We've been asked for a new kit by the school-supplies house that lists our building blocks in its catalogue. They go over the listing with us every year and look hardest at what came back broken. They want a teaching robot that children push together from blocks by hand, program from a computer and run on a table: a little figure that drives and steers, turns its head and swings both arms. It shows lights in four colours, beeps, and reacts to light, sound, tilt and touch. A child standing beside it steers by tilting something in the hand and moves the arms with a trigger. Plan on 30,000 kits a year.

It must fit the blocks that schools already have: 10 mm grid, 20 mm cubes, square 7 mm studs up to 8 mm long, centred 5 mm from the edges. A stud should let go at 10 to 30 N. Built up, the robot stands in a cupboard bay 300 mm high, 200 wide and 220 deep, wherever its arms are, and everything together weighs at most 700 g with cells. It should do 0.2 m/s on a smooth table and stay up if the table tilts by 10°. Arms and head each swing at least 150°, and each hand carries a 4 g block. Supply is 4.5 V from AA cells. Programs come over the schools' mini-B USB leads, plug body 10.6 x 8.5 mm.

Children will hold a moving arm, put all the cells in backwards and try to plug the battery in where a motor belongs. None of that may do damage. They mustn't reach the cells without a tool, and opening the compartment mustn't leave loose bits; EN IEC 62115 applies. Teachers want to change cells without rebuilding the figure. It's for dry classrooms only.

# The design

### What the brief fixes

The grid and the stud are given, so most units I add have to be blocks too: faces on the grid, with studs or sockets. I size the drives for the full 700 g, the arms for a 4 g block at full reach, and the servos for being held still. At 30,000 kits a year, the commonest block alone runs to 41 x 30,000 = 1.23 million pieces.

### A low chassis with the cells in front

The controller lies flat and is the chassis. Gearmotors press in from below, feet from the front and pillars from the sides. Standing it upright as a back would need a second frame to join the two 80 mm gearmotors.

| Choice | Taken | Alternative | Why it loses |
|---|---|---|---|
| Cells | on the controller's front rails, under the waist | behind the controller | 195 mm depth + 48 mm box = 243 mm; the bay has 220 |
| Front support | two sliding wedge blocks | castor | it would turn better, but adds a moving unit; straight ahead the wedges' drag is affordable |
| Wheel motor | lengthwise, with a crown gear | in line with the axle | the motor is 18.6 mm long; a 20 mm case has 17.1 mm inside |
| Hand control | two 500 mm leads | radio | it needs its own cells and a second locked compartment; the child stands beside the robot |

The wedges touch the table 130 mm ahead of the axle. I estimate 43% of the weight on the tyres, so the centre of mass lies 56 mm behind the wedges' contact line, and about 90 mm up. Two 50 g arms moved 100 mm forward shift it by 2 x 50 x 100 / 587 = 17 mm. That leaves atan(39/90) = 23° before it tips forward. Sideways the wedges reach 40 mm out; with the arms raised and the centre 17 mm higher, atan(40/107) = 20° remains, and backward more.

### Pulling the feet along

With 57% of 6.9 N on the wedges and an assumed friction of 0.3, drag is 1.2 N, or 11.5 mN·m per wheel at the tyre's 19.5 mm radius. The gearmotor is rated at 20 mN·m. At stall it gives 1.7 mN·m x 48.6 x 0.7 = 58 mN·m. Free speed is 9600/48.6 = 198 rpm, or 0.40 m/s; under this drag about 0.32 m/s remains.

Grip is the tighter limit: 3.0 N on the tyres at an assumed 0.8 gives 2.4 N against 1.2 N. Feet of one 20 mm block would put the wedges 110 mm ahead of the axle. With both arms as far forward as above, the tyres would then keep only 6.9 x 19/110 = 1.2 N. That gives 1.0 N against 1.7 N, and they would slip. Children write the programs, so each foot is two blocks long. The tyres keep 6.9 x 39/130 = 2.1 N, which gives 1.7 N against 1.4 N, at about 0.3 m/s; this grip, lost below a tyre friction of 0.7, and the studs' hold on the longer feet have to be tested.

The last tooth mesh carries 58/7.5 = 7.7 N on 2.8 mm of module 0.5 teeth, about 18 MPa, which acetal stands. The axle is square at both ends, so one unit serves left and right.

A wheel held by hand leaves 4.5 x 0.5 = 2.25 W in its motor, which the main board's 2 A fuse lets pass. Its lead needs a fuse too, or the heat in the case must be worked out.

### One servo for three joints

A whole 50 g arm taken at the hand, 105 mm out, plus the 4 g block asks 0.06 N·m. The servo is rated at 0.1 N·m and stalls at 2.3 mN·m x 0.92 x 224 x 0.65 = 0.31 N·m; the 0.92 is what a fuse in the motor's lead leaves.

At stall the last mesh carries 0.31/0.0072 = 43 N on teeth 3.1 mm wide, module 0.4: about 115 MPa with a form factor of 0.3. Acetal yields near 65 MPa, so the last two gears are steel. The mesh before them carries 0.31/4/0.007 = 11 N on 2 mm, about 46 MPa, which leaves little for a child's jerk, so the second gear is steel too. Only the first is acetal.

The output turns in two plain bearings, a 6 mm shaft in the cap and a 2 mm spindle in the deck. Each servo carries a block-shaped horn at both ends, one driven and one idle. The shoulder servos' idle horns carry the neck servo, and a collar block keeps its case from turning.

The face sweeps 60 mm from the neck's axis, and the ears 62 mm when folded forward. Arms built straight onto the blocks above the horns would start at 50 mm and could meet a turned head, so a cube in each sets them 20 mm further out. At 70 mm, or 66 mm with the hands turned, they clear it, and the figure is up to 188 mm wide.

A held motor draws 4.5/(6.4 + 0.55) = 0.65 A. The self-resetting fuse trips at 0.5 A.

### Studs that hold and let go

Sockets are 6.98 mm across for a 7.00 mm stud. Two narrow ribs on each inner wall press the stud against the outer walls, so little material has to yield. I estimate 20 N per stud. The fit is only 0.02 mm, so the tools must be held to 0.005 mm and the first mouldings gauged.

### Cells, sensors and leads

Three AA cells give 4.5 V. Five stalled motors ask for 2 x 0.5 + 3 x 0.65 = 2.95 A; the cells' own resistance holds this to about 2.3 A, inside the slide switch's 3 A. The main board has a fuse and a MOSFET against reversed cells at its inlet. A step-up converter ahead of the 3.3 V regulator keeps the processor running when starting motors pull the cells down.

The battery plug is 7.3 mm thick and the motor sockets are 3.3 mm wide inside, so it cannot go in. A plug of 2.5 mm pitch would fit the open pins of the servos and sensors (2.54 mm), behind the fuse and the MOSFET, so this one has 3.96 mm. Pins on the diagonal stand 3.6 mm apart, but they end 1.3 mm below the cover, and a plug turned by 45° is 9.9 mm across where the window has 8.8 mm. The battery's socket takes 8.5 x 7.9 mm of the main board, in line with the motor sockets.

The four lamps, the buzzer and the light sensor sit in 20 mm cube housings; sound, tilt and touch need 40 mm ones. Leads hang in loops behind the back and plug in from above. None runs through a joint; the buzzer's and the sound sensor's pass shoulder and neck outside.

### Materials and processes

| Pieces | Material | Process | What it asks of the shape |
|---|---|---|---|
| Blocks, eyes, cases, controller, battery box, wheels | ABS, clear for modules, controller cover and some blocks | injection moulding | slides for sockets on the flanks; draft in deep hollows |
| Swivels, idle horns, wheel-drive gears, first servo gear | acetal | injection moulding | room for gate stubs beside the gears |
| Three slow servo gears | 42CrMo4 | metal injection moulding, tumbled | output gear drilled and tapped afterwards |
| Battery contacts | DC01, nickelled | stamping | barbs that bite in the slots |
| Cell springs | spring steel, nickelled | coiling | plating that takes solder |
| Washers, wind foam | foam | die cutting | plain outlines |
| Boards | FR4 | etched, reflowed | – |

Motors, potentiometers, switches, plugs, pins, screws and the O-ring tyres are bought.

### Building it, and changing cells

Servos, gearmotors, modules, controller and battery box arrive closed. The child presses the gearmotors under the controller, then adds feet, pillars, shoulder servos, arms, head and torso. The battery box slides in from the front, and a five-block retainer closes the waist.

For new cells the retainer pulls forward off two studs, the lead is unplugged and the box slides out; the torso stays on. The box's lid has two hooks and one captive screw.

### Check against the brief

| Target | Verdict |
|---|---|
| Fits the existing blocks | Met in size: 10 mm grid, 7 mm studs up to 8 mm long, 5 mm from the edges; grip in the schools' own blocks to be gauged |
| Stud lets go at 10–30 N | To be tested; about 20 N estimated |
| Bay 300 x 200 x 220 mm | Met: 258 high, up to 188 wide with the hands turned, 195 deep with an arm straight forward |
| 700 g | 607 g estimated; to be weighed |
| 0.2 m/s | 0.32 m/s calculated, about 0.3 with both arms held far forward; to be tested, as friction is assumed |
| Upright at 10° | 23° estimated forward, 20° sideways; to be tested |
| 150° swing | Met: 180° at each joint, and raised arms clear a turned head |
| 4 g on each hand | Met: 0.06 of 0.1 N·m |
| 4.5 V, mini-B plug | Met: the window is 12 x 11 mm, the plug 10.6 x 8.5 mm |
| Held arm, reversed cells | Guarded by fuse and MOSFET; to be tested |
| Battery lead in a motor's socket | Met: enters neither the wheel motors' sockets nor the servos' open pins |
| Cells behind a tool, no loose bits | Met: the screw stays in the lid, which comes off whole |
| EN IEC 62115 | To be tested; a held wheel motor's heat is open |
| Cell change without rebuilding | Met: only the five-block retainer comes off |
| 30,000 a year | Series processes throughout; tooling not costed |

Weak spots, still open:

- With most of the weight on sliding feet, the robot steers only in wide curves. On the spot each tyre would need 1.2 x 130/(2 x 54) = 1.4 N and grips with 1.2 N; with both arms forward hardly any steering is left. The feet need castors or slipperier soles.
- The servos have no slip clutch, so a forced arm loads the gears. The driven horn needs one, unless a sum shows that the train stands a child's push.
- The three-pin plugs on the controller have no key. Plus is in the middle, so a turned plug swaps signal and ground, and a servo's can put 4.5 V on a 3.3 V pin. The headers need keys, or the pins protection.
- A hard knock can part the blocks; a fall from the table has yet to be tried.

design.py (build123d, millimetres) builds the pieces and their assembly, and ends with product, the parts list, where each made piece names the folder of its shop programs. Its other words: bodies: what moves as one, the first standing still; joins: how the copies of a body hold; joints: a tree, each at 0 in the pose drawn; couples: gears, screws, belts and cables; rolls: how it runs on the floor; cables: drawn only; order: each copy with the way it comes from, and how far; show: about six seconds of the product at work; along: threaded on before the wire is fixed; beside: lies by the product; yearly: how many are made in a year; spec: the ratings, loads, sizes and flows of such a product; drives: what moves each axis; tools: tool points with their payload. Part 1 of 3:

FILE: design.py
"""Sensor controlled teaching robot, pushed together from 20 mm blocks: two wheel drives, three servos, nine modules."""
import math

from build123d import *


# ---- Block system
GRID = 10.0
GAP = 0.05  # every face stands this far inside the grid
HALF, THIN = GRID - GAP, GRID / 2 - GAP
EDGE = 0.3
STUD, STUD_LONG, STUD_FIT, STUD_TAPER, STUD_HOLLOW = 7.0, 8.0, 4.0, 3.5, 4.4
SHORT_STUD = {"long": 4.4, "fit": 3.6, "taper": 18}  # on cubes, wedges and half block A
# Studs, prongs and axle ends are made to come apart by hand, so they have no barb: their tools are held to 0.005, and the fit is gauged. A stud parts at about 20 N.
STUD_PRESS, TIGHT, PRESS, PIN_PRESS = 0.02, 0.09, 0.04, 0.02  # interference of a stud, of a part that is pressed in for good, of one that something else keeps in its seat, and of a steel pin
LEAD_IN = 0.3
RUN, MOULDED_RUN, UNIT_RUN = 0.12, 0.2, 0.06  # play on a steel pin, between two mouldings, and inside a bought unit
GRIP = (STUD - STUD_PRESS) / 2  # socket centre to its outer walls and rib tips
RIB_ROOT, RIB_AT, RIB_FOOT, RIB_TIP = 4.4, 1.6, 1.2, 0.7
WALL = THIN - GRIP
SOCKET_DEEP, WINDOW_DEEP = 2 * THIN - WALL, 2.0
SHELL = 1.4  # wall of the cases
INSIDE = HALF - SHELL
CORNER = SHELL / 2  # radius of the cases' inside corners
DRAFT = 0.6
STUB = 0.5  # the most that the stub of a gate stands proud
UL, UR, LR, LL = (-5, 0, 5), (5, 0, 5), (5, 0, -5), (-5, 0, -5)
HALF_CELLS = [(UL, "-y", "+z"), (UR, "+y", "+x"), (LR, "-y", "-z"), (LL, "+y", "-x")]  # cell, open face, open edge
CUBE_CELLS = [((-5, -5, 5), "-y"), ((5, -5, 5), "+x"), ((5, 5, 5), "+y"), ((-5, 5, 5), "-x"),
              ((5, -5, -5), "-y"), ((5, 5, -5), "+x"), ((-5, 5, -5), "+y"), ((-5, -5, -5), "-x")]
CUBE_STUD = (-5, 5, 5)
WEDGE_TIP, WEDGE_SLOTS, WEDGE_SLOT, WEDGE_SLOT_PITCH = 9.5, 5, 2.5, 3.65
WEDGE_SLOT_SIDE = [(-7.8, -10), (-0.7, -10), (-0.7, -5.7), (-2.35, -4.05), (-7.8, -9.5)]

# ---- Swivel, eye, wheel
SWIVEL, SWIVEL_CORNER, SHORT_FIT = 5.0, 2.0, 3.0
JOURNAL_R, JOURNAL_WALL, JOURNAL_LAND, BARB = 4.0, 0.85, 1.2, 0.35
SWIVEL_CLEAR, SWIVEL_FLOOR, HOOK_ANGLE, JOURNAL_ANGLE = 4.9, 0.9, 40, 100
WASHER_D, WASHER_BORE, WASHER_THICK, WASHER_SEAT = 17.0, 10.2, 1.5, 0.9  # foam, squeezed by a third: it keeps the setting
EYE_D, EYE_THICK, PUPIL_D, PUPIL_THICK, PUPIL_PEG = 20.4, 2.8, 13.4, 1.6, 4.0
EYE_GATE_R, PUPIL_RECESS = 4.4, STUB + 0.1  # the eye is gated under the pupil
TYRE_BORE, TYRE_CORD = 35.0, 2.0  # as stretched; the ring is sold with a bore of 33
WHEEL_R, WHEEL_WIDE, WHEEL_IN, TYRE_AT, DISH_R, DISH_DEEP = 18.8, 8.0, 21.0, 3.4, 8.0, 2.0
DIMPLE, DIMPLE_DEEP = 2.6, 0.2
HUB_BOSS, HUB_LONG, HUB_RIB, PRONG_LONG, PRONG_WALL = 8.4, 9.5, 0.2, 4.5, 1.3

# ---- Gearmotor: origin on the output shaft, lead end toward -y
DRIVE_FRONT, DRIVE_BACK, AXLE_Y, DRIVE_X, AXLE_Z = -60.0, 20.0, 90.0, 30.0, 20.0
DRIVE_STUDS, DRIVE_SLOT = [(-5, -55, 5), (5, -5, 5)], (-1.0, 2.0)
DRIVE_STAGES = [(0.4, 8, 36), (0.4, 10, 36), (0.5, 10, 30)]  # module, pinion, wheel: 48.6 to 1
SHIFT, BACKLASH = 0.3, 0.05
MID_Y = -DRIVE_STAGES[2][0] * sum(DRIVE_STAGES[2][1:]) / 2
CROWN_Y = MID_Y - DRIVE_STAGES[1][0] * sum(DRIVE_STAGES[1][1:]) / 2
CAN_X, CAN_Y, CAN_D, CAN_FLAT, CAN_LONG = -2.4, -29.5, 15.5, 12.0, 18.6  # 030-size motor
CROWN_X, MID_X, OUT_X = -0.1, 1.6, 3.9
CROWN_DISC = 1.0  # 0.7 is left between it and the middle gear, for the stub of that gear's gate
CROWN_IN, CROWN_OUT, CROWN_TOOTH, CROWN_HUB, CROWN_HIGH = 6.7, 7.8, 1.0, 4.2, 4.2
MID_WIDE, MID_HIGH, OUT_WIDE, PILOT_RIBS = 2.0, 5.2, 2.8, (-52.0, 15.0)
COVER_RIB, COVER_RIB_HIGH, COVER_RIB_Z, COVER_RIB_FROM = 1.1, 4.0, 4.6, CAN_Y + 2
DRIVE_PIN, DRIVE_PIN_LONG, DRIVE_PIN_END, PIN_BOSS = 1.5, 16.0, 9.0, 3.6
PIN_SEAT, PIN_SEAT_DEEP, PIN_SEAT_MOUTH, PIN_FLOAT = DRIVE_PIN + 0.02, 3.3, 0.5, 0.2  # in the cover; the crown gear's pin floats this far each way along the line of the two pins
AXLE_D, AXLE_COLLAR, AXLE_WAIST, AXLE_SQUARE, AXLE_BORE, AXLE_END = 5.4, 6.2, 4.7, 4.0, 2.0, 17.5
AXLE_SCREW, CORNER_SCREW = (10.2, 0), (DRIVE_FRONT + 3.2, -6.8)  # the first stands close behind the axle and holds the cover against its thrust
DRIVE_SCREWS = [AXLE_SCREW, CORNER_SCREW]
CRADLES = (CAN_Y - 4, CAN_Y - CAN_LONG + 4)
CASE_SCREW, CASE_PILOT, CASE_CLEAR, CASE_HEAD = 1.6, 1.25, 1.8, 3.3

# ---- Servo: origin on the axis, driven horn toward +z, motor end toward -y
SERVO_END, SERVO_TOP, SERVO_DECK, SERVO_SEAM, SERVO_BOTTOM, HORN_Z = -20 + GAP, 15.0, 3.0, -12.0, -18.5, 25.0
SERVO_ROOM = (8.05, -18.85, 7.95)  # half width, then both ends
SERVO_STUDS = [((5, -15, -5), "-y"), ((-5, -15, -5), "-x"), ((5, -5, -5), "+x"), ((-5, 5, -5), "+y")]
SERVO_SCREWS = [(x, y) for x in (-7.4, 7.4) for y in (7.4, -17.4)]
COVER_PILOTS = [(s * SERVO_ROOM[0], y, way) for s, way in ((1, "+x"), (-1, "-x")) for y in (-7.0, 0.0)] + [(-4.3, SERVO_ROOM[1], "-y"), (-4.0, SERVO_ROOM[2], "+y"), (4.0, SERVO_ROOM[2], "+y")]
FLUTES, FLUTE_DEEP = [(-16.0, -9.2), (-8.0, -1.2), (0.0, 5.6)], 0.8
SERVO_STAGES = [(0.25, 8, 32), (0.3, 12, 48), (0.4, 10, 35), (0.4, 9, 36)]  # 224 to 1
PIN_AT = Vector(0, -SERVO_STAGES[3][0] * sum(SERVO_STAGES[3][1:]) / 2).rotate(Axis.Z, -3)
MOTOR_AT = PIN_AT + Vector(0, -SERVO_STAGES[0][0] * sum(SERVO_STAGES[0][1:]) / 2).rotate(Axis.Z, 21)
GEAR_Z = [(3.3, 4.5, 6.4), (4.7, 6.2, 8.8), (6.5, 8.5, 12.1), (8.9, 12.0, 20.6)]  # wheel from, wheel to, pinion or shaft to
STUB_TRACK, STUB_TRACK_DEEP = 7.0, 0.4  # a ring in the deck leaves 0.7 under the first gear, for the stub of its gate
SERVO_PIN, SERVO_PIN_LONG, SERVO_PIN_Z = 1.5, 11.8, 2.0  # a needle roller to DIN 5402-3, whose close length suits its two blind seats
N20_D, N20_FLAT, N20_LONG, N20_SHAFT = 12.0, 10.0, 15.0, 1.0
DECK_UNDER = SERVO_DECK - SHELL
POT_D, POT_HIGH, POT_RING, POT_KEY, POT_LEGS = 9.5, 5.0, 3.0, 1.6, [(-2.5, 3.2), (0, 3.2), (2.5, 3.2)]
WIPER_D, WIPER_LONG, WIPER_FLOAT = 4.0, 4.0, 0.25  # the wiper floats more than the spindle can tilt
# The output runs in two bearings 11 apart, its spindle in the deck and its shaft in the cap. A push goes from the horn's hub into the cap, a pull from the gear into the cap.
SPINDLE, SPINDLE_END, SPINDLE_FLAT, DECK_BOSS, GEAR_RECESS = 2.0, -1.6, 0.6, 4.0, 0.4
OUTPUT_D, HORN_HUB, HORN_HUB_Z, CAP_BOSS = 6.0, 9.0, 16.3, 16.2
SPLINES, SPLINE_ROOT, SPLINE_TIP, SPLINE_WIDE = 8, 4.6, 5.8, 1.1
HORN_SCREW, HORN_TAP_DRILL, HORN_TAPPED, HORN_DRILLED, HORN_SEAT = 2.0, 1.6, 4.0, 5.5, 4.4
LUG_IN, LUG_OUT, LUG_HIGH, LUG_ANGLE, SERVO_SWING, OVERRUN = 4.3, 6.5, 2.0, 24, 90, 5
LUG_TRACK_TOP = GEAR_Z[3][1] + LUG_HIGH + MOULDED_RUN
IDLER_D, IDLER_TOP, IDLER_BARB, IDLER_SLIT = 4.8, -14.0, 0.5, 1.8
SERVO_BOARD, SERVO_BOARD_Z = [(-7.6, -7.4), (7.6, -7.4), (7.6, 4.6), (4.6, 7.6), (-4.6, 7.6), (-7.6, 4.6)], -4.6
SERVO_BOARD_THICK = 1.0
SERVO_OHMS, SERVO_FUSE_OHMS = 6.4, 0.55  # the stalled motor, and the self-resetting fuse in its lead
SERVO_LEAD_PADS, SERVO_MOTOR_PADS = [(-1.9, 5.9), (0, 5.9), (1.9, 5.9)], [(-6.0, -5.8), (6.0, -5.8)]

# ---- Controller, 110 x 80 x 26: origin under the middle of its front edge
BASE_HALF, BASE_LONG, BASE_HIGH, TRAY_LONG, BASE_Z = 40.0, 110.0, 26.0, 40.0, 30.0
COVER_HALF, COVER_FRONT, COVER_BACK, COVER_STEP, COVER_STEP_X, COVER_STEP_Y = 38.4, TRAY_LONG + 0.1, 108.4, 23.2, 24.0, 90.0
CLIPS, CLIP_LONG, CLIP_Z, CLIP_BARB, CLIP_SLIT, CLIP_ROOT, LUG_TOP = (55.5, 102.0), 7.0, 14.0, 0.8, 1.0, 21.5, 18.0
BOARD, MAIN_WIDE, MAIN_LONG, MAIN_Y, MAIN_Z = 1.6, 70.0, 60.0, 75.0, 14.6
MAIN_HOLES = [(x, y) for x in (-31.0, 31.0) for y in (-26.0, 26.0)]
PITCH, PH_PITCH, PORTS = 2.54, 2.0, 8
HEADERS = {"sensor": (8.0, -22.0), "servo": (8.0, 22.0)}
TWO_POLE = {"power": (30.0, -16.0), "left motor": (30.0, -3.0), "right motor": (30.0, 8.0)}
USB_AT, USB_PEGS, USB_TOP = (-30.4, 0.0), 4.4, 23.0  # mini-B, for a plug body of 10.6 x 8.5
BUTTONS, RESET, BUTTON_HIGH = [(-23.0, 14.0), (-23.0, 22.5), (-12.0, 14.0), (-12.0, 22.5)], (-20.0, -22.0), 11.0
SOCKET_THICK, SOCKET_HIGH, SOCKET_WALL, PLUG_OUT = 4.5, 6.0, 0.6, 3.5  # JST PH
PINS_OFF, TAILS = 0.55, 3.4  # an upright socket's pins stand off its middle, toward the keyway
LYING_AXIS, LYING_DEEP, LYING_PINS = 2.55, 7.6, 6.25  # JST S-PH: its plug's axis above the board, and its back and its pins behind the mouth
PH, VH = (PH_PITCH, SOCKET_THICK, SOCKET_HIGH, 1.9), (3.96, 8.5, 9.4, 0.0)  # pitch, thickness, height, and width beyond the poles
SERIES = {"power": VH, "left motor": PH, "right motor": PH}  # the cells' plug is too large for a motor's socket, and its pitch too wide for the headers' open pins; its thin wires are sleeved at the crimps
TRAY_HOLES, TRAY_RIB = [(10.0, y) for y in (14.0, 24.0, 34.0)], 0.5
HEADER_BAR, HEADER_PIN, HEADER_PLUG = 2.5, 0.64, 14.0

# ---- Battery box for three AA cells: origin under its middle
BOX_LONG, BOX_WIDE, BOX_HIGH, BOX_Y = 69.0, 48.0, 18.5, 14.5
RUNNER, RUNNER_HIGH, RUNNER_PLAY, RUNNERS = 1.2, 3.0, 0.3, [(-13.0, -4.0), (8.0, 22.0)]  # under the lid, between the controller's rails
CELL_D, CELL_LONG, CELL_PITCH, CELL_Z = 14.3, 50.3, 14.9, 9.7
CONTACT, CONTACT_WIDE, CONTACT_HIGH, CONTACT_Z = 0.4, 11.0, 12.6, 10.7
CONTACT_EYE, CONTACT_EYE_D, CONTACT_SLOT, CONTACT_LIP, CONTACT_BARB = (3.8, -4.0), 1.2, 2.4, 1.15, 0.5
HOOK_Z, HOOK_BARB, HOOK_WIDE, HOOKS = 2.9, 1.3, 5.0, (-18.0, 18.0)  # the lid's two hooks stand near the corners, where the cell springs hardly bow the wall
HOOK_RIB_FROM, LID_TILT = 6.0, 7  # the lid is hooked in at this angle, and swung shut
SPRING_D, SPRING_WIRE, SPRING_FITTED, SPRING_FREE = 5.0, 0.5, 4.4, 7.0
BAY_START = SHELL - BOX_LONG / 2
BAY_END = BAY_START + 2 * CONTACT + SPRING_FITTED + CELL_LONG
PARTITION, WIRE_GROOVE, WIRE_RIB = 1.4, 1.25, 2.0
LID_SCREW, LID_BOSS, LID_SEAT, LID_POST = (28.5, 0.0), 6.4, 1.8, 3.2
LID_THREAD, LID_NECK, LID_NECK_LONG, LID_SCREW_LONG, INSERT_D, INSERT_LONG = 2.0, 1.5, 5.0, 8.0, 3.0, 4.0
SWITCH_AT, SWITCH_SIZE, SWITCH_TRAVEL, LEAD_HOLE = (28.4, -17.3), (5.1, 10.2, 6.4), 2.0, (28.5, 13.0)  # at the front corner, where a finger gets behind the knob
SWITCH_KNOB, SWITCH_KNOB_HIGH, SWITCH_TAGS = 2.5, 3.4, 2.54

# ---- Modules: the sensor looks toward -y
MODULE_STUDS = [((5, 5, 5), "+x"), ((-5, 5, -5), "-x")]
MODULE_BOARD, MODULE_BOARD_Y, MODULE_SOCKET_Z, MODULE_EYE = 16.8, 1.5, -4.85, 5.6
MODULE_GATE_X, GATE_NOTCH = 6.0, 3.0  # the housing's gate on its joint face, and the cap's notch over it
BUZZER_D, BUZZER_Z = 12.0, 1.6  # above the socket's pins
LONG_SEAM, LONG_STUDS = -13.0, [((5, 15, -5), "+y"), ((5, 5, -5), "-z")]
LONG_WIDE, LONG_BOARD, LONG_BOARD_Y, LONG_BOARD_Z = 16.2, 28.4, 4.2, 2.0
RAIL, RAIL_IN, FORK = 1.7, 7.2, 2.0
SIDE_SOCKET_Y, GRILLE_SLOTS, GRILLE_SLOT, GRILLE_BAR = 9.0, (-6.0, 0.0, 6.0), 2.6, 2.4
LAMP_LEADS, BUZZER_LEADS, MIC_LEADS, MIC_Y = 2.54, 6.5, 2.0, -6.0
FOAM_SIDE, FOAM_THICK = 15.0, 8.0
LIP, LIP_LONG, CATCH, CATCH_WIDE, CATCH_AT = INSIDE - GAP, 2.8, 0.45, 6.0, 1.2  # the caps snap into their housings
SIDE_MOUTH, END_MOUTH = LONG_WIDE / 2, -18.6  # mouths of the lying sockets
KEY, KEY_OUT, KEY_FLANGE, KEY_POST, KEY_GRIP, KEY_TRAVEL = 13.0, 6.0, 14.0, 5.2, 3.0, 2.0
PUSH_SIZE, PUSH_FRONT, PUSH_STEM, PUSH_PINS = (8.0, 12.0, 7.0), -13.0, 2.8, [(x, y) for x in (-2.5, 2.5) for y in (-8.0, -4.0)]  # the touch sensor's switch
CAP_INSIDE, PUSH_Z = GAP - 2 * GRID + 1.2, LONG_BOARD_Z - PUSH_SIZE[2] / 2
KEY_BACK = CAP_INSIDE + GAP + 1.0

# ---- Axes and pose
SHOULDER_Y, SHOULDER_Z, SERVO_X, NECK_Z = 20.0, 120.0, 30.0, 160.0
LEFT_ARM, RIGHT_ARM, NECK, LEFT_WRIST, RIGHT_WRIST, ELBOW = 55, -4, 27, 92, 118, 45

SUB = Mode.SUBTRACT
WAY = {"+x": Vector(1, 0, 0), "-x": Vector(-1, 0, 0), "+y": Vector(0, 1, 0), "-y": Vector(0, -1, 0), "+z": Vector(0, 0, 1), "-z": Vector(0, 0, -1)}


# ---- Features that the pieces share
def span(middle, size):
    return middle - size / 2, middle + size / 2


def row(count, pitch):
    return [(k - (count - 1) / 2) * pitch for k in range(count)]


def bar(x, y, z, mode=Mode.ADD):
    """A box between two limits on each axis; a single number reaches that far to both sides."""
    limits = [sorted(v) if isinstance(v, tuple) else (-v, v) for v in (x, y, z)]
    with Locations(tuple((a + b) / 2 for a, b in limits)):
        Box(*(b - a for a, b in limits), mode=mode)


def plane_at(at, way):
    return Plane(Vector(at), x_dir=(0, 1, 0) if "x" in way else (1, 0, 0), z_dir=WAY[way])


def rod(at, way, d, long, mode=Mode.ADD, taper=0):
    with BuildSketch(plane_at(at, way)) as sketch:
        Circle(d / 2)
    extrude(sketch.sketch, long, dir=WAY[way], taper=taper, mode=mode)


def prism(at, way, wide, high, long, mode=Mode.ADD, taper=0, corner=0):
    with BuildSketch(plane_at(at, way)) as sketch:
        RectangleRounded(wide, high, corner) if corner else Rectangle(wide, high)
    extrude(sketch.sketch, long, dir=WAY[way], taper=taper, mode=mode)


def pocket(at, way, wide, high, deep):
    """The drafted hollow of a case, rounded in its corners and all round its floor."""
    with BuildPart() as hollow:
        prism((0, 0, 0), "+z", wide, high, deep, taper=DRAFT)
        fillet(hollow.edges().filter_by_position(Axis.Z, GAP, deep + GAP), CORNER)
    return plane_at(at, way).location * hollow.part


def lead_in(at, way, d, size=LEAD_IN):
    """Chamfers the mouth of a bore that runs from `at` along `way`."""
    with Locations(plane_at(at, way)):
        Cone(d / 2 + size, d / 2, size, align=(Align.CENTER, Align.CENTER, Align.MIN), mode=SUB)


def bore(at, way, d, long):
    rod(at, way, d, long, SUB)
    lead_in(at, way, d)


def outline(plane, points):
    with BuildSketch(plane) as sketch:
        Polygon(*points, align=None)
    return sketch.sketch


def sector(plane, points, axis, middle, angle, mode=Mode.ADD):
    revolve(outline(plane, points).rotate(axis, middle - angle / 2), axis, angle, mode=mode)


def face_plane(cell, way):
    return plane_at(Vector(cell) + WAY[way] * THIN, way)


def socket_outline(plane, ribs):
    """A stud's seat. The walls that lie toward `ribs` stand back and carry two ribs each."""
    ribbed = [any(WAY[r].dot(side) > 0.9 for r in ribs) for side in (plane.x_dir, plane.y_dir, -plane.x_dir, -plane.y_dir)]
    reach = [RIB_ROOT if r else GRIP for r in ribbed]
    points = []
    for k in range(4):
        side = [(reach[k], -reach[k - 1])]
        for at in (-RIB_AT, RIB_AT) if ribbed[k] else ():
            side += [(RIB_ROOT, at - RIB_FOOT / 2), (GRIP, at - RIB_TIP / 2), (GRIP, at + RIB_TIP / 2), (RIB_ROOT, at + RIB_FOOT / 2)]
        points += [Vector(p).rotate(Axis.Z, 90 * k) for p in side]
    return outline(plane, points)


def inward(cell):
    return [("-" if v > 0 else "+") + axis for v, axis in zip(cell, "xyz") if v]


def seat(cell, way, deep, ribs=None):
    return extrude(socket_outline(face_plane(cell, way), inward(cell) if ribs is None else ribs), deep, dir=-WAY[way], mode=Mode.PRIVATE)


def drafted_seat(cell, way, ribs):
    """Straight where it grips, drafted behind."""
    throat = Pos(-WAY[way] * SHORT_FIT) * socket_outline(face_plane(cell, way), ribs)
    return seat(cell, way, SHORT_FIT, ribs) + extrude(throat, SOCKET_DEEP - SHORT_FIT, dir=-WAY[way], taper=DRAFT, mode=Mode.PRIVATE)


def sockets(seats):
    add(seats, mode=SUB)


def stud(cell, way, fit=STUD_FIT, hollow=STUD_HOLLOW, long=STUD_LONG, taper=STUD_TAPER):
    """Straight where it grips, tapered to lead in, cored from the tip."""
    root = face_plane(cell, way).origin
    prism(root, way, STUD, STUD, fit)
    prism(root + WAY[way] * fit, way, STUD, STUD, long - fit, taper=taper)
    back = {"+": "-", "-": "+"}[way[0]] + way[1]
    prism(root + WAY[way] * long, back, hollow, hollow, long, SUB, taper=1)


def teeth(module, count, shift, z=0.0):
    """Involute outline, 20 degrees, with a tooth on +x."""
    pressure, pitch_r = math.radians(20), module * count / 2
    base, tip, root = pitch_r * math.cos(pressure), pitch_r + module * (0.95 + shift), pitch_r - module * (1.25 - shift)
    thick, low = module * (math.pi / 2 + 2 * shift * math.tan(pressure)) - BACKLASH * module / 0.5, max(base, root)

    def flank(r, middle, side):
        roll = math.acos(min(1, base / r))
        return middle + side * (thick / (2 * pitch_r) + math.tan(pressure) - pressure - math.tan(roll) + roll)

    def polar(r, angle):
        return r * math.cos(angle), r * math.sin(angle)

    after = 2 * math.pi / count
    rise = [polar(r, flank(r, 0, -1)) for r in (low, (low + tip) / 2, tip)]
    fall = [polar(r, flank(r, 0, 1)) for r in (tip, (low + tip) / 2, low)]
    floor = [polar(root, flank(low, 0, 1)), polar(root, flank(low, after, -1))] if low > root else []
    with BuildLine(mode=Mode.PRIVATE) as tooth:
        ThreePointArc(*rise)
        Line(rise[-1], fall[0])
        ThreePointArc(*fall)
        Polyline(fall[-1], *floor, polar(low, flank(low, after, -1)))
    with BuildSketch(Plane.XY.offset(z)) as sketch:
        make_face([edge.rotate(Axis.Z, 360 * k / count) for k in range(count) for edge in tooth.edges()])
    return sketch.sketch


# ---- Blocks
def half_block(studs, open_back=False, **size):
    """Four cells in a pinwheel, each open to one face and one edge."""
    with BuildPart() as block:
        bar(HALF, THIN, HALF)
        chamfer(block.edges(), EDGE)
        sockets([seat(cell, "+y" if open_back else face, SOCKET_DEEP) for cell, face, _ in HALF_CELLS])
        sockets([seat(cell, edge, WINDOW_DEEP) for cell, _, edge in HALF_CELLS])
        for cell, way in studs:
            stud(cell, way, **size)
    return block.part


def make_half_a():
    return half_block([(UR, "-y"), (LR, "+y")], **SHORT_STUD)


def make_half_b():
    return half_block([(UL, "+y"), (LR, "+y")])


def make_half_c():
    return half_block([(UR, "+z")])


def make_half_d():
    return half_block([(UR, "+z"), (LL, "-z")])


def make_cube():
    with BuildPart() as cube:
        bar(HALF, HALF, HALF)
        chamfer(cube.edges(), EDGE)
        sockets([seat(cell, "-z", 2 * HALF - WALL * (cell[:2] == CUBE_STUD[:2])) for cell, _ in CUBE_CELLS if cell[2] < 0])
        sockets([seat(cell, side, WINDOW_DEEP) for cell, side in CUBE_CELLS])
        stud(CUBE_STUD, "+z", **SHORT_STUD)
    return cube.part


def slope_plane(x):
    return Plane((x, 0, 0), x_dir=(1, 0, 0), z_dir=(0, -1, 1)).offset(-GAP)


def make_wedge():
    drop = GAP * math.sqrt(2)
    with BuildPart() as wedge:
        side = [(-WEDGE_TIP, -HALF), (HALF, -HALF), (HALF, WEDGE_TIP), (WEDGE_TIP + drop, WEDGE_TIP), (-WEDGE_TIP, -WEDGE_TIP - drop)]
        extrude(outline(Plane.YZ, side), HALF, both=True)
        for x in (-5, 5):
            sockets([seat((x, 5, -5), "-z", SOCKET_DEEP, inward((x, 5, 0)))])
            slope = slope_plane(x)
            extrude(socket_outline(slope, []), STUD_LONG + 0.2, dir=-slope.z_dir, mode=SUB)
            for along in row(3, 1.7):  # stepped notches between the ribs
                notch = [(along - 0.7, along - 0.7), (along + 0.7, along - 0.7), (along + 0.7, along + 0.7)]
                extrude(outline(Plane.YZ.offset(x), notch), RIB_ROOT, dir=(-math.copysign(1, x), 0, 0), mode=SUB)
        sockets([seat((-5, 5, -5), "+y", WINDOW_DEEP, ["+x"]), seat((5, 5, -5), "+x", WINDOW_DEEP, [])])
        for k in range(WEDGE_SLOTS):
            across = Plane.YZ.offset((k - (WEDGE_SLOTS - 1) / 2) * WEDGE_SLOT_PITCH)
            extrude(outline(across, WEDGE_SLOT_SIDE), WEDGE_SLOT / 2, both=True, mode=SUB)
            extrude(outline(across, [(-z, -y) for y, z in WEDGE_SLOT_SIDE]), WEDGE_SLOT / 2, both=True, mode=SUB)
        stud((5, 5, -5), "+y", **SHORT_STUD)
    return wedge.part


# ---- Swivel, eye and wheel
def swivel_plate(way, cells):
    """One plate with two studs; their inner corners make way for the journal."""
    out = WAY[way]
    with BuildPart() as plate:
        prism(out * GAP, way, 2 * HALF, 2 * HALF, SWIVEL / 2 - 2 * GAP, corner=SWIVEL_CORNER)
        chamfer(plate.edges().filter_by(Axis.Y, reverse=True), EDGE)
        for cell in cells:
            stud(Vector(cell) - out * SWIVEL / 2, way, SHORT_FIT)
        prism(out * (SWIVEL / 2 - GAP + STUD_LONG), "+y" if way == "-y" else "-y", 2 * SWIVEL_CLEAR + 0.2, 2 * SWIVEL_CLEAR + 0.2, STUD_LONG, SUB, taper=DRAFT)
    return plate.part


def make_swivel_base():
    top, floor, outer = SWIVEL / 2 - 0.15, SWIVEL_FLOOR + GAP - SWIVEL / 2, JOURNAL_R - MOULDED_RUN / 2
    inner, land = outer - JOURNAL_WALL, JOURNAL_LAND + GAP
    with BuildPart() as base:
        add(swivel_plate("-y", (UR, LL)))
        rod((0, -GAP, 0), "-y", WASHER_D + 0.4, WASHER_SEAT, SUB)
        rod((0, floor, 0), "+y", 2 * SWIVEL_CLEAR, SWIVEL, SUB)  # lets the hooks bend
        for angle in (0, 180):
            sector(Plane.XY, [(SWIVEL_CLEAR, floor), (SWIVEL_CLEAR, -GAP), (outer, -GAP), (outer, JOURNAL_LAND), (outer - 0.3, top), (inner - 0.3, top), (inner - 0.3, floor)], Axis.Y, angle, JOURNAL_ANGLE)
            hook = [(inner, floor), (outer, floor), (outer, land), (JOURNAL_R + BARB, land), (JOURNAL_R + BARB, land + 0.3), (outer - 0.15, top), (inner, top)]
            sector(Plane.XY, hook, Axis.Y, angle + 90, HOOK_ANGLE)
            sector(Plane.XY, [(outer, -SWIVEL / 2), (SWIVEL_CLEAR, -SWIVEL / 2), (SWIVEL_CLEAR, floor), (outer, floor)], Axis.Y, angle + 90, HOOK_ANGLE, SUB)
    return base.part


def make_friction_washer():
    with BuildPart() as washer:
        rod((0, 0, 0), "+z", WASHER_D, WASHER_THICK)
        rod((0, 0, 0), "+z", WASHER_BORE, WASHER_THICK, SUB)
    return washer.part


def make_swivel_rotor():
    with BuildPart() as rotor:
        add(swivel_plate("+y", (UL, LR)))
        rod((0, 0, 0), "+y", 2 * JOURNAL_R, SWIVEL, SUB)
        rod((0, JOURNAL_LAND, 0), "+y", 2 * SWIVEL_CLEAR - 0.4, SWIVEL, SUB)
    return rotor.part


def make_eye():
    with BuildPart() as eye:
        for cell in (UL, LR):
            stud(Vector(cell) - (0, 5, 0), "+y", SHORT_FIT, hollow=2.4)
        rod((0, -GAP, 0), "+y", EYE_D - 0.4, STUD_LONG, Mode.INTERSECT, taper=DRAFT)
        rod((0, -GAP, 0), "-y", EYE_D, EYE_THICK)
        fillet(eye.edges().filter_by(GeomType.CIRCLE).sort_by(Axis.Y)[0], 0.8)
        rod((0, -GAP, 0), "-y", PUPIL_PEG + RUN, EYE_THICK, SUB)  # the pupil is cemented in
    return eye.part


def make_pupil():
    with BuildPart() as pupil:
        rod((0, 0, 0), "-y", PUPIL_D, PUPIL_THICK)
        fillet(pupil.edges().filter_by(GeomType.CIRCLE).sort_by(Axis.Y)[0], 0.8)
        rod((0, 0, 0), "-y", PUPIL_D - 1.6, EDGE, SUB)  # room for the cement
        ring = [(EYE_GATE_R - 1.3, -EDGE), (EYE_GATE_R + 1.3, -EDGE), (EYE_GATE_R + 1, -PUPIL_RECESS), (EYE_GATE_R - 1, -PUPIL_RECESS)]
        revolve(outline(Plane.XY, ring), Axis.Y, mode=SUB)  # takes the stub of the eye's gate
        rod((0, -EDGE, 0), "+y", PUPIL_PEG, EYE_THICK - 0.2 + EDGE)
        chamfer(pupil.edges().filter_by(GeomType.CIRCLE).sort_by(Axis.Y)[-1], EDGE)
        rod((0, EYE_THICK - 0.2, 0), "-y", 1.6, EYE_THICK - 0.2, SUB)
    return pupil.part


def make_wheel():
    web, grip = WHEEL_WIDE - SHELL, 5 + (STUD - PRESS) / 2
    with BuildPart() as wheel:
        with BuildSketch(Plane.XZ) as section:
            Polygon((WHEEL_R - 2.8, 0), (WHEEL_R, 0), (WHEEL_R, WHEEL_WIDE), (0, WHEEL_WIDE), (0, web), (WHEEL_R - 3, web), align=None)
            fillet(section.vertices().group_by(Axis.X)[1], CORNER)
            fillet(section.vertices().group_by(Axis.X)[-1].sort_by(Axis.Y)[-1], 2.0)
            fillet(section.vertices().group_by(Axis.X)[-1].sort_by(Axis.Y)[0], 0.8)
            with Locations((TYRE_BORE / 2 + TYRE_CORD / 2, TYRE_AT)):
                Circle(TYRE_CORD / 2, mode=SUB)
            with Locations((WHEEL_R + 0.7, TYRE_AT)):
                Rectangle(TYRE_CORD, TYRE_CORD, mode=SUB)
        revolve(axis=Axis.Z)
        prism((0, 0, web + 0.1), "-z", 2 * HALF, 2 * HALF, web + 0.1, taper=DRAFT, corner=CORNER)  # seat of the hub's prongs
        fillet(wheel.faces().filter_by(Plane.XY).sort_by(Axis.Z)[-2].inner_wires().edges(), CORNER / 2)
        for x, y in ((x, y) for x in row(2, grip + 0.6) for y in row(2, grip + 0.6)):
            prism((x, y, 0), "+z", grip - 0.6, grip - 0.6, SHORT_FIT, SUB)
            prism((x, y, SHORT_FIT), "+z", grip - 0.6, grip - 0.6, web - SHORT_FIT, SUB, taper=DRAFT)
        rod((0, 0, WHEEL_WIDE), "-z", 2 * (DISH_R + SHELL), DISH_DEEP + SHELL, taper=10)
        rod((0, 0, WHEEL_WIDE), "-z", 2 * DISH_R, DISH_DEEP, SUB, taper=10)
        rod((0, 0, WHEEL_WIDE - DISH_DEEP), "-z", DIMPLE, DIMPLE_DEEP, SUB)
    return wheel.part


def make_hub():
    reach, boss, deep = 5 + STUD / 2, HUB_LONG - SHELL, AXLE_END - WHEEL_IN + HUB_LONG
    back, end = Plane.XY.offset(-SHELL), Plane.XY.offset(-HUB_LONG)
    with BuildPart() as hub:
        with BuildSketch(back):
            Rectangle(2.6 * HALF, 1.4, rotation=45)
        extrude(amount=-boss, taper=DRAFT)
        rod((0, 0, -SHELL), "-z", 2.5 * HALF, boss, Mode.INTERSECT, taper=47)  # two gussets
        extrude(outline(Plane.XY, [(HALF, HALF), (0, HALF), (-HALF, 0), (-HALF, -HALF), (0, -HALF), (HALF, 0)]), SHELL, dir=(0, 0, -1))
        with BuildSketch(back):
            RegularPolygon(HUB_BOSS / 2, 8, major_radius=False, rotation=22.5)
        extrude(amount=-boss, taper=1)
        with BuildSketch(end):  # eight ribs grip the axle's square
            Rectangle(AXLE_SQUARE + 2 * HUB_RIB, AXLE_SQUARE + 2 * HUB_RIB, rotation=45)
            with PolarLocations((AXLE_SQUARE - STUD_PRESS + 1) / 2, 4, 45), GridLocations(0, AXLE_SQUARE / 2 + 0.2, 1, 2):
                Rectangle(1, RIB_TIP, mode=SUB)
        extrude(amount=deep, mode=SUB)
        rod((0, 0, deep - HUB_LONG), "+z", AXLE_SQUARE - 0.8, boss - deep, SUB)
        near, inner = reach - STUD, reach - PRONG_WALL
        for s in (-1, 1):  # two angle prongs on the stud grid
            angle = [(s * x, s * y) for x, y in ((reach, reach), (near, reach), (near, inner), (inner, inner), (inner, near), (reach, near))]
            extrude(outline(Plane.XY, angle), SHORT_FIT, dir=(0, 0, 1))
            extrude(outline(Plane.XY.offset(SHORT_FIT), angle), PRONG_LONG - SHORT_FIT, dir=(0, 0, 1), taper=STUD_TAPER)
    return hub.part


def make_tyre():
    with BuildPart() as tyre:
        Torus((TYRE_BORE + TYRE_CORD) / 2, TYRE_CORD / 2)
    return tyre.part


# ---- Standard parts
def tapping_screw(d, long):
    with BuildPart() as screw:
        head, high = 0.95 * d, 0.83 * d
        revolve(outline(Plane.XZ, [(0, -long), (0.1 * d, -long), (d / 2, 0.8 * d - long), (d / 2, 0), (head, 0), (head, 0.55 * high), (0.66 * head, high), (0, high)]), Axis.Z)
        bar(0.5 * d, 0.1 * d, (high / 2, high), SUB)
        bar(0.1 * d, 0.5 * d, (high / 2, high), SUB)
    return screw.part


def pan_screw(d, long):
    with BuildPart() as screw:
        revolve(outline(Plane.XZ, [(0, -long), (0.38 * d, -long), (d / 2, 0.12 * d - long), (d / 2, 0), (d, 0), (d, 0.36 * d), (0.6 * d, 0.8 * d), (0, 0.8 * d)]), Axis.Z)
        bar(0.5 * d, 0.1 * d, (0.35 * d, 0.8 * d), SUB)
        bar(0.1 * d, 0.5 * d, (0.35 * d, 0.8 * d), SUB)
    return screw.part


def make_lid_screw():
    """Captive: its neck runs in a clip behind the lid."""
    with BuildPart() as screw:
        add(pan_screw(LID_THREAD, LID_SCREW_LONG))
        rod((0, 0, 0), "-z", LID_THREAD, LID_NECK_LONG, SUB)
        rod((0, 0, 0), "-z", LID_NECK, LID_NECK_LONG)
    return screw.part


def make_lid_clip():
    with BuildPart() as clip:  # DIN 6799
        rod((0, 0, 0), "+z", 4.0, 0.4)
        rod((0, 0, 0), "+z", LID_NECK, 0.4, SUB)
        bar((0, 2), 0.64, (0, 0.4), SUB)
    return clip.part


def make_lid_insert():
    with BuildPart() as insert:
        rod((0, 0, 0), "-z", INSERT_D, INSERT_LONG)
        rod((0, 0, 0), "-z", LID_THREAD, INSERT_LONG, SUB)
    return insert.part


def make_lead_tie():
    """Drawn tight round a lead that runs along y and cut off, before the lead is laid in. Its face on y = 0 bears on the wall and takes the pull."""
    with BuildPart() as tie:
        prism((0, 0, 0), "-y", 5.2, 3.2, 1.8, corner=1.5)
        bar(1.5, (-3, 0), (0.7, 3.5))
        prism((0, 0, 0), "-y", 3.4, 1.4, 1.8, SUB, corner=0.6)
    return tie.part


def dowel(d, long):
    with BuildPart() as pin:
        rod((0, 0, 0), "+z", d, long)
        chamfer(pin.edges().filter_by(GeomType.CIRCLE), d / 10)
    return pin.part


def motor_can(d, flat, long, shaft):
    """Front face on z = 0, flats toward y, two solder tags behind."""
    with BuildPart() as can:
        rod((0, 0, 0), "-z", d, long)
        bar(d, flat / 2, long, Mode.INTERSECT)
        rod((0, 0, 0), "+z", 4.0, 1.0)
        chamfer(can.edges().filter_by(GeomType.CIRCLE).sort_by(Axis.Z)[-1], 0.15)
        rod((0, 0, 1), "-z", shaft + UNIT_RUN, long - 1, SUB)
        for x in (-d / 3, d / 3):
            bar(span(x, 0.3), 0.75, (-long - 1.6, -long))
    return can.part


def motor_rotor(long, shaft, stage, start, end):
    """The shaft with the brass pinion that the motor comes with; its armature is not drawn."""
    with BuildPart() as rotor:
        rod((0, 0, 2.05 - long), "+z", shaft, long - 2.05 + end)
        extrude(teeth(stage[0], stage[1], SHIFT, start), end - start)
    return rotor.part


# ---- Gearmotor
def make_drive_case():
    front, back = DRIVE_FRONT + GAP, DRIVE_BACK - GAP
    with BuildPart() as case:
        bar(HALF, (front, back), HALF)
        chamfer(case.edges(), EDGE)
        bar((-HALF, -INSIDE), (front, back), HALF, SUB)
        add(pocket((-INSIDE, (front + back) / 2, 0), "+x", back - front - 2 * SHELL, 2 * INSIDE, 2 * INSIDE), mode=SUB)
        for y in (CAN_Y + 0.6, CAN_Y - CAN_LONG - 0.6):  # bulkheads before and behind the motor
            prism((INSIDE, y, 0), "-x", 1.2, 2 * INSIDE + 0.6, INSIDE - CAN_X - 2.5, taper=DRAFT)
        for y in CRADLES:
            prism((INSIDE, y, 0), "-x", 1.25, 2 * INSIDE + 0.6, INSIDE - CAN_X + 1.5, taper=DRAFT)
            prism((CAN_X - 1.5, y, 0), "+x", 2, CAN_D - PRESS / 4, CAN_FLAT / 2 + 1.5, SUB, taper=DRAFT)
        for y, start in ((CROWN_Y, CROWN_X + CROWN_HIGH + GAP), (MID_Y, MID_X + MID_HIGH + 0.1)):
            rod((INSIDE, y, 0), "-x", PIN_BOSS, INSIDE - start, taper=DRAFT)
            bore((start, y, 0), "+x", DRIVE_PIN - PIN_PRESS, DRIVE_PIN_END - start)
        rod((INSIDE, 0, 0), "+x", AXLE_D + MOULDED_RUN, SHELL, SUB)
        prism((INSIDE, CORNER_SCREW[0] - 1.1, CORNER_SCREW[1] - 1.1), "-x", 2.2, 2.6, 2 * INSIDE - SHELL, taper=DRAFT)  # ties one post to its corner
        start, end = AXLE_SCREW[0], back - SHELL / 2
        prism((INSIDE, (start + end) / 2, AXLE_SCREW[1]), "-x", end - start, 1.3, 2 * INSIDE - COVER_RIB_HIGH - 0.3, taper=DRAFT)  # and the other to the end wall
        for y, z in DRIVE_SCREWS:
            rod((INSIDE, y, z), "-x", 3.6, 2 * INSIDE - SHELL, taper=DRAFT)
            rod((SHELL - INSIDE, y, z), "+x", CASE_PILOT, 7.5, SUB)
        bar(HALF, (front, front + 3), DRIVE_SLOT, SUB)  # open toward the cover, so that the wired motor is laid in
        for cell in DRIVE_STUDS:
            stud(cell, "+z")
    return case.part


def make_drive_cover():
    front, back, fit = DRIVE_FRONT + GAP, DRIVE_BACK - GAP, INSIDE - 0.1
    with BuildPart() as cover:
        bar(HALF, (front, back), HALF)
        chamfer(cover.edges(), EDGE)
        bar((-INSIDE, HALF), (front, back), HALF, SUB)
        for start, end in ((front + SHELL + 0.1, front + 6.5), (back - 6.5, back - SHELL - 0.1)):  # both pads are pilots
            prism((-INSIDE, (start + end) / 2, 0), "+x", end - start, 2 * fit, SHELL, corner=CORNER)
        for y in PILOT_RIBS:  # these find the case before the pins meet their holes
            prism((-INSIDE, y, 0), "+x", COVER_RIB, 2 * fit, COVER_RIB_HIGH, taper=1)
        chamfer(cover.edges().filter_by(Axis.Y).group_by(Axis.X)[-1], 0.6)
        start, end = COVER_RIB_FROM, PILOT_RIBS[1]
        for s in (-1, 1):  # two ribs carry the push of a hub that is fitted or pulled off
            prism((-INSIDE, (start + end) / 2, s * COVER_RIB_Z), "+x", end - start, COVER_RIB, COVER_RIB_HIGH, taper=1)
        rod((-INSIDE, 0, 0), "+x", 2 * COVER_RIB_Z, SHELL)
        bar((-INSIDE, SHELL - INSIDE), (0, end), COVER_RIB_Z)  # one pad bears the axle's shoulder and the screw's head
        for y in CRADLES:  # these keep the motor in its cradles
            bar((-INSIDE, CAN_X - CAN_FLAT / 2), span(y, 3), 4)
        end = CROWN_X - CROWN_HUB - 0.1
        for y in (CROWN_Y, MID_Y):
            rod((-INSIDE, y, 0), "+x", PIN_BOSS + 0.2, end + INSIDE, taper=1)
        rod((end, MID_Y, 0), "-x", PIN_SEAT, PIN_SEAT_DEEP, SUB)  # the middle gear's pin locates the cover
        lead_in((end, MID_Y, 0), "-x", PIN_SEAT, PIN_SEAT_MOUTH)
        for wide, deep, taper in ((PIN_SEAT, PIN_SEAT_DEEP, 0), (PIN_SEAT + 2 * PIN_SEAT_MOUTH, PIN_SEAT_MOUTH, 45)):  # the crown gear's, seated deep in the case, ends in a slot with a lead-in
            with BuildSketch(plane_at((end, CROWN_Y, 0), "-x")):
                SlotCenterToCenter(2 * PIN_FLOAT, wide)
            extrude(amount=deep, taper=taper, mode=SUB)
        prism((-INSIDE, MID_Y + 2, 0), "+x", 1.4, 4, INSIDE + MID_X - 0.1, taper=DRAFT)  # keeps the middle gear in its track
        rod((-HALF, 0, 0), "+x", AXLE_D + MOULDED_RUN, 2 * SHELL, SUB)
        for y, z in DRIVE_SCREWS:
            rod((-HALF, y, z), "+x", CASE_CLEAR, 2 * SHELL, SUB)
            rod((-HALF, y, z), "+x", CASE_HEAD, SHELL, SUB)
    return cover.part


def make_crown_gear():
    (module, _, count), (next_module, pinion, _) = DRIVE_STAGES[:2]
    with BuildPart() as gear:
        rod((0, 0, 0), "+z", 2 * CROWN_OUT + 0.2, CROWN_DISC)
        extrude(teeth(next_module, pinion, SHIFT, CROWN_DISC), CROWN_HIGH - CROWN_DISC)
        rod((0, 0, 0), "-z", PIN_BOSS, CROWN_HUB, taper=1)
        tooth = outline(Plane.YZ.offset(CROWN_IN), [(-1.05 * module, 0), (1.05 * module, 0), (0.2 * module, -CROWN_TOOTH), (-0.2 * module, -CROWN_TOOTH)])
        tooth = extrude(tooth, CROWN_OUT - CROWN_IN, dir=(1, 0, 0), mode=Mode.PRIVATE)
        with PolarLocations(0, count):
            add(tooth)
        bore((0, 0, CROWN_HIGH), "-z", DRIVE_PIN + RUN, CROWN_HIGH + CROWN_HUB)
    return gear.part


def compound_gear(first, second, wide, high, pin, way):
    """The wheel of one stage under the pinion of the next. Its pin enters along `way`."""
    with BuildPart() as gear:
        extrude(teeth(first[0], first[2], -SHIFT), wide)
        extrude(teeth(second[0], second[1], SHIFT, wide), high - wide)
        bore((0, 0, high if way == "-z" else 0), way, pin + RUN, high)
    return gear.part


def make_middle_gear():
    return compound_gear(DRIVE_STAGES[1], DRIVE_STAGES[2], MID_WIDE, MID_HIGH, DRIVE_PIN, "-z")


def make_axle_gear():
    """Output gear on its shaft, z along the axle. Both ends are square, so one unit drives either side."""
    module, _, count = DRIVE_STAGES[2]
    shoulder, face, web = SHELL - INSIDE + 0.1, OUT_X + OUT_WIDE, OUT_X + SHELL
    with BuildPart() as gear:
        extrude(teeth(module, count, -SHIFT, OUT_X), face - OUT_X)
        rod((0, 0, face), "-z", 10.6, face - web, SUB)
        rod((0, 0, web), "+z", AXLE_COLLAR, INSIDE - 0.1 - web, taper=DRAFT)
        rod((0, 0, shoulder), "+z", AXLE_COLLAR, MID_X - 0.4 - shoulder)
        for x, y in ((1, 1), (1, -1), (-1, 1), (-1, -1)):  # flutes keep the shaft's wall even
            prism((x * 2.4, y * 2.4, shoulder + 1), "+z", 3.0, 3.0, MID_X - shoulder, SUB)
        rod((0, 0, OUT_X), "-z", AXLE_WAIST, OUT_X - MID_X + 0.4)  # passes the middle gear
        for way, start in (("+z", INSIDE - 0.1), ("-z", -shoulder)):
            rod(WAY[way] * start, way, AXLE_D, HALF + GAP - start)
            with BuildSketch(plane_at(WAY[way] * start, way)):
                RectangleRounded(AXLE_SQUARE, AXLE_SQUARE, 0.5, rotation=45)
            extrude(amount=AXLE_END - start)
        chamfer(gear.edges().group_by(Axis.Z)[0] + gear.edges().group_by(Axis.Z)[-1], EDGE)
        rod((0, 0, AXLE_END), "-z", AXLE_BORE, AXLE_END - MID_X, SUB, taper=DRAFT)
        rod((0, 0, -AXLE_END), "+z", AXLE_BORE, AXLE_END + shoulder + 0.5, SUB, taper=DRAFT)
    return gear.part

# ---- Servo
def servo_shell(low, high):
    """A slice of the case with its fluted flanks."""
    with BuildPart() as shell:
        bar(HALF, (SERVO_END, HALF), (SERVO_BOTTOM, SERVO_TOP))
        chamfer(shell.edges(), EDGE)
        bar(HALF, (SERVO_END, HALF), (low, high), Mode.INTERSECT)
        for side, way in ((1, "+x"), (-1, "-x")):
            for flute in FLUTES:
                under_stud = any(w == way and flute[0] < cell[1] + 3 and cell[1] - 3 < flute[1] for cell, w in SERVO_STUDS)
                for z in ((-0.4, SERVO_TOP - 1.2), (-17.3, -9.6)) + (() if under_stud else ((-8.4, -1.6),)):
                    bar((side * HALF, side * (HALF - FLUTE_DEEP)), flute, z, SUB)
    return shell.part


def servo_room(z, way, deep, posts):
    half, front, back = SERVO_ROOM
    with BuildSketch(plane_at((0, 0, z), "+z")) as sketch:
        with Locations((0, (front + back) / 2)):
            Rectangle(2 * half, back - front)
        for x, y in SERVO_SCREWS if posts else ():
            with Locations((x + math.copysign(1, x), y + math.copysign(1, y))):
                Rectangle(posts + 2, posts + 2, mode=SUB)
    extrude(sketch.sketch, deep, dir=WAY[way], taper=DRAFT, mode=SUB)


def spline(plane, gap, less=0):
    """The output's spline. One tooth, at the angle `gap`, is left out, so that the horn goes on one way only."""
    with BuildSketch(plane) as sketch:
        with PolarLocations(SPLINE_TIP / 2, SPLINES - 1, gap + 360 / SPLINES, 360 - 360 / SPLINES):
            Rectangle(2, SPLINE_WIDE - less / 2)
        Circle((SPLINE_ROOT - less) / 2)
        Circle((SPLINE_TIP - less) / 2, mode=Mode.INTERSECT)
    return sketch.sketch


def make_servo_cap():
    roof, gear = SERVO_TOP - SHELL, GEAR_Z[3][1]
    inner, outer, ceiling = LUG_IN - MOULDED_RUN, LUG_OUT + MOULDED_RUN, LUG_TRACK_TOP
    with BuildPart() as cap:
        add(servo_shell(SERVO_DECK, SERVO_TOP))
        servo_room(SERVO_DECK, "+z", roof - SERVO_DECK, 3.2)
        bar(HALF, (HALF - 1, HALF), (4.5, 9.5), SUB)
        revolve(outline(Plane.XZ, [(0, SERVO_TOP), (outer + 1.6, SERVO_TOP), (HORN_HUB / 2, CAP_BOSS), (0, CAP_BOSS)]), Axis.Z)  # rises to the thrust face under the horn
        rod((0, 0, roof), "+z", 2 * outer, ceiling - roof, SUB)  # track of the output gear's lug
        rod((0, 0, ceiling), "-z", 2 * inner, ceiling - gear - 0.1)
        stop = [(inner - 0.2, ceiling), (outer, ceiling), (outer, gear + 0.2), (inner - 0.2, gear + 0.2)]
        sector(Plane.XZ, stop, Axis.Z, 270, 360 - 2 * (SERVO_SWING + OVERRUN) - LUG_ANGLE)
        rod((0, 0, CAP_BOSS), "-z", OUTPUT_D + RUN, 3.0, SUB)
        rod((0, 0, gear + 0.1), "+z", OUTPUT_D + RUN + 2 * LEAD_IN, CAP_BOSS - 3 - gear - 0.1, SUB, taper=18)
        rod(PIN_AT + (0, 0, roof), "-z", PIN_BOSS, roof - GEAR_Z[2][2] - 0.1)
        bore(PIN_AT + (0, 0, GEAR_Z[2][2] + 0.1), "+z", SERVO_PIN + 0.02, SERVO_PIN_Z + SERVO_PIN_LONG - GEAR_Z[2][2])
        for x, y in SERVO_SCREWS:
            rod((x, y, SERVO_DECK), "+z", CASE_PILOT, 6.0, SUB)
    return cap.part


def make_servo_case():
    half, front, back = SERVO_ROOM
    ring, bearing_top, pin_top = DECK_UNDER - POT_RING, GEAR_Z[1][0] + GEAR_RECESS - 0.1, GEAR_Z[0][0] - 0.1
    with BuildPart() as case:
        add(servo_shell(SERVO_SEAM, SERVO_DECK))
        add(pocket((0, (front + back) / 2, SERVO_SEAM), "+z", 2 * half, back - front, DECK_UNDER - SERVO_SEAM), mode=SUB)
        bar(span(MOTOR_AT.X, 8), span(MOTOR_AT.Y, N20_FLAT + 2 * GAP), (DECK_UNDER - CORNER, DECK_UNDER), SUB)  # the motor's flat reaches into the corner
        rod((0, 0, DECK_UNDER), "-z", POT_D + 2.2, POT_RING)
        rib = MOTOR_AT.Y + N20_FLAT / 2 + GAP
        bar(half, (rib, rib + 1.2), (ring, DECK_UNDER))
        bore((0, 0, ring), "+z", POT_D - TIGHT, POT_RING)
        bar((0, POT_D / 2 + 1.2), POT_KEY / 2, (ring, DECK_UNDER), SUB)  # keys the potentiometer
        bore(MOTOR_AT + (0, 0, DECK_UNDER), "+z", 4.0 - PRESS, SHELL)
        rod((0, 0, SERVO_DECK), "+z", DECK_BOSS, bearing_top - SERVO_DECK)
        bore((0, 0, bearing_top), "-z", SPINDLE + RUN, bearing_top - DECK_UNDER)
        rod(PIN_AT + (0, 0, SERVO_DECK), "-z", STUB_TRACK, STUB_TRACK_DEEP, SUB)
        rod(PIN_AT + (0, 0, pin_top), "-z", PIN_BOSS, pin_top - SERVO_DECK + STUB_TRACK_DEEP)
        bore(PIN_AT + (0, 0, pin_top), "-z", SERVO_PIN - PIN_PRESS, pin_top - SERVO_PIN_Z)
        for s in (-1, 1):  # tongues that locate the cap
            bar((s * (half - 1.1), s * (half - 0.1)), (-14, 4), (SERVO_DECK, SERVO_DECK + 1))
        bar(4, (back - 1.1, back - 0.1), (SERVO_DECK, SERVO_DECK + 1))
        bar(4, (front + 0.1, front + 1.1), (SERVO_DECK, SERVO_DECK + 1))
        for x, y in SERVO_SCREWS:
            rod((x, y, SERVO_SEAM), "+z", CASE_CLEAR + 0.3, DECK_UNDER - SERVO_SEAM, SUB, taper=DRAFT)
            rod((x, y, DECK_UNDER), "+z", CASE_CLEAR, SHELL, SUB)
        with BuildPart(mode=SUB):  # funnels that lead the screws into the deck
            for x, y in SERVO_SCREWS:
                rod((x, y, DECK_UNDER), "+z", CASE_CLEAR + 1.2, 0.7, taper=45)
                rod((x, y, DECK_UNDER), "-z", CASE_CLEAR + 1.2, CORNER)
            prism((0, (front + back) / 2, 0), "+z", 2 * half - 0.4, back - front - 0.4, SERVO_DECK, Mode.INTERSECT, corner=CORNER)
        for cell, way in SERVO_STUDS:
            stud(cell, way)
    return case.part


def make_servo_cover():
    floor, motor, (half, front, back) = SERVO_BOTTOM + SHELL, DECK_UNDER - N20_LONG, SERVO_ROOM
    with BuildPart() as cover:
        add(servo_shell(SERVO_BOTTOM, SERVO_SEAM))
        servo_room(SERVO_SEAM, "-z", SERVO_SEAM - floor, 0)
        for x, y in SERVO_SCREWS:  # long posts aim the screws
            bar((x - math.copysign(2.6, x), math.copysign(half + 0.1, x)), (y - math.copysign(2.6, y), y + math.copysign(1.5, y)), (floor, floor + 0.9))
            rod((x, y, floor), "+z", 3.8, motor - 0.1 - floor, taper=DRAFT)
            rod((x, y, motor - 0.1), "-z", CASE_CLEAR, motor - 0.1 - floor, SUB, taper=DRAFT)
            rod((x, y, SERVO_SEAM), "-z", CASE_CLEAR + 0.3, SERVO_SEAM - motor + 0.1, SUB)
            rod((x, y, SERVO_BOTTOM), "+z", CASE_HEAD, SHELL, SUB)
        for x, y, way in COVER_PILOTS:  # ribs on the walls reach into the case and centre the idler's bearing
            wall = Vector(x, y, SERVO_SEAM)
            prism(wall - WAY[way] * 0.6, "-z", *((1.8, 1.4) if "x" in way else (1.4, 1.8)), SERVO_SEAM - floor, taper=-DRAFT)
            prism(wall - WAY[way] * 0.8, "+z", 1.4, 1.4, 1.2, taper=8)
        rod((0, 0, floor), "+z", IDLER_D + 3, IDLER_TOP - 0.1 - floor)
        rod((0, 0, SERVO_BOTTOM), "+z", IDLER_D + MOULDED_RUN, 3.0, SUB)
        rod((0, 0, SERVO_BOTTOM + 3), "+z", IDLER_D + MOULDED_RUN + 0.04, 2.0, SUB)
        prism(MOTOR_AT + (0, 0, floor), "+z", 1.6, 6, motor - floor, taper=DRAFT)  # holds the motor up
        for x in (-5.6, 5.6):  # these hold the board, and with it the potentiometer
            rod((x, POT_LEGS[0][1], floor), "+z", 2.2, SERVO_BOARD_Z - SERVO_BOARD_THICK - floor, taper=DRAFT)
        bar(2.2, (back - 0.2, HALF), (SERVO_SEAM - 1.8, SERVO_SEAM), SUB)  # way of the lead
    return cover.part


def make_driven_horn():
    reach = HORN_Z - HORN_HUB_Z
    with BuildPart() as horn:
        add(half_block([(UR, "+z")], open_back=True))
        rod((0, -THIN, 0), "-y", HORN_HUB, reach - THIN)
        extrude(spline(plane_at((0, -reach, 0), "+y"), -90, TIGHT), GEAR_Z[3][2] - HORN_HUB_Z, mode=SUB)
        lead_in((0, -reach, 0), "+y", SPLINE_ROOT + 0.4, 0.7)
        rod((0, THIN, 0), "-y", HORN_SEAT, SOCKET_DEEP, SUB)  # the screw lies between the four sockets
        rod((0, 0, 0), "-y", HORN_SCREW + 0.3, THIN, SUB)
    return horn.part


def make_idle_horn():
    tip = -HORN_Z - IDLER_TOP
    with BuildPart() as horn:
        add(half_block([(UR, "+z")], open_back=True))
        rod((0, -THIN, 0), "-y", HORN_HUB, HORN_Z + SERVO_BOTTOM - 0.1 - THIN)
        rod((0, -THIN, 0), "-y", IDLER_D, -tip - THIN)
        barb = [(0, tip), (IDLER_D / 2 + IDLER_BARB, tip), (IDLER_D / 2 + IDLER_BARB, tip - 0.4), (IDLER_D / 2 - 0.2, tip - 1.6), (0, tip - 1.6)]
        with BuildPart():  # a split journal that snaps into the cover
            revolve(outline(Plane.XY, barb), Axis.Y)
            bar(IDLER_D, 2 * HALF, 1.2, Mode.INTERSECT)
        bar(IDLER_SLIT / 2, (tip - 2, -THIN - 1.4), IDLER_D, SUB)
    return horn.part


def servo_gear(k, pin, way):
    low, step, high = GEAR_Z[k]
    return compound_gear(SERVO_STAGES[k], SERVO_STAGES[k + 1], step - low, high - low, pin, way)


def make_first_gear():
    return servo_gear(0, SERVO_PIN, "+z")


def make_second_gear():
    with BuildPart() as gear:
        add(servo_gear(1, SPINDLE, "-z"))
        rod((0, 0, 0), "+z", DECK_BOSS + 0.5, GEAR_RECESS, SUB, taper=15)  # sits on the deck's boss until the spindle is in
    return gear.part


def make_third_gear():
    return servo_gear(2, SERVO_PIN, "+z")


def make_output_gear():
    """The lug points to +y in the middle of the swing."""
    low, step, high = GEAR_Z[3]
    with BuildPart() as gear:
        extrude(spline(Plane.XY.offset(step), 90), high - step)
        tip = [(0, step), (SPLINE_TIP, step), (SPLINE_TIP / 2 + 0.1, high - LEAD_IN - 0.1), (SPLINE_TIP / 2 - LEAD_IN, high), (0, high)]
        revolve(outline(Plane.XZ, tip), Axis.Z, mode=Mode.INTERSECT)
        extrude(teeth(SERVO_STAGES[3][0], SERVO_STAGES[3][2], -SHIFT, low), step - low)
        rod((0, 0, step), "+z", OUTPUT_D, CAP_BOSS - step)
        sector(Plane.XZ, [(LUG_IN, step), (LUG_OUT, step), (LUG_OUT, step + LUG_HIGH), (LUG_IN, step + LUG_HIGH)], Axis.Z, 90, LUG_ANGLE)
        rod((0, 0, low), "-z", SPINDLE, low - SPINDLE_END)
        chamfer(gear.edges().sort_by(Axis.Z)[0], LEAD_IN)
        bar((SPINDLE_FLAT, SPINDLE), SPINDLE, (SPINDLE_END, DECK_UNDER), SUB)  # turns the potentiometer
        rod((0, 0, high), "-z", HORN_SCREW, HORN_TAPPED, SUB)
        rod((0, 0, high), "-z", HORN_TAP_DRILL, HORN_DRILLED, SUB)
    return gear.part


def make_potentiometer():
    with BuildPart() as pot:
        rod((0, 0, DECK_UNDER), "-z", POT_D, POT_HIGH)
        chamfer(pot.edges().sort_by(Axis.Z)[-1], LEAD_IN)
        bar((0, POT_D / 2 + 0.8), POT_KEY / 2, (DECK_UNDER - POT_RING, DECK_UNDER))
        rod((0, 0, DECK_UNDER), "-z", WIPER_D + WIPER_FLOAT, WIPER_LONG, SUB)
        for x, y in POT_LEGS:
            rod((x, y, DECK_UNDER - POT_HIGH), "-z", 0.8, DECK_UNDER - POT_HIGH - SERVO_BOARD_Z + 1.4)
    return pot.part
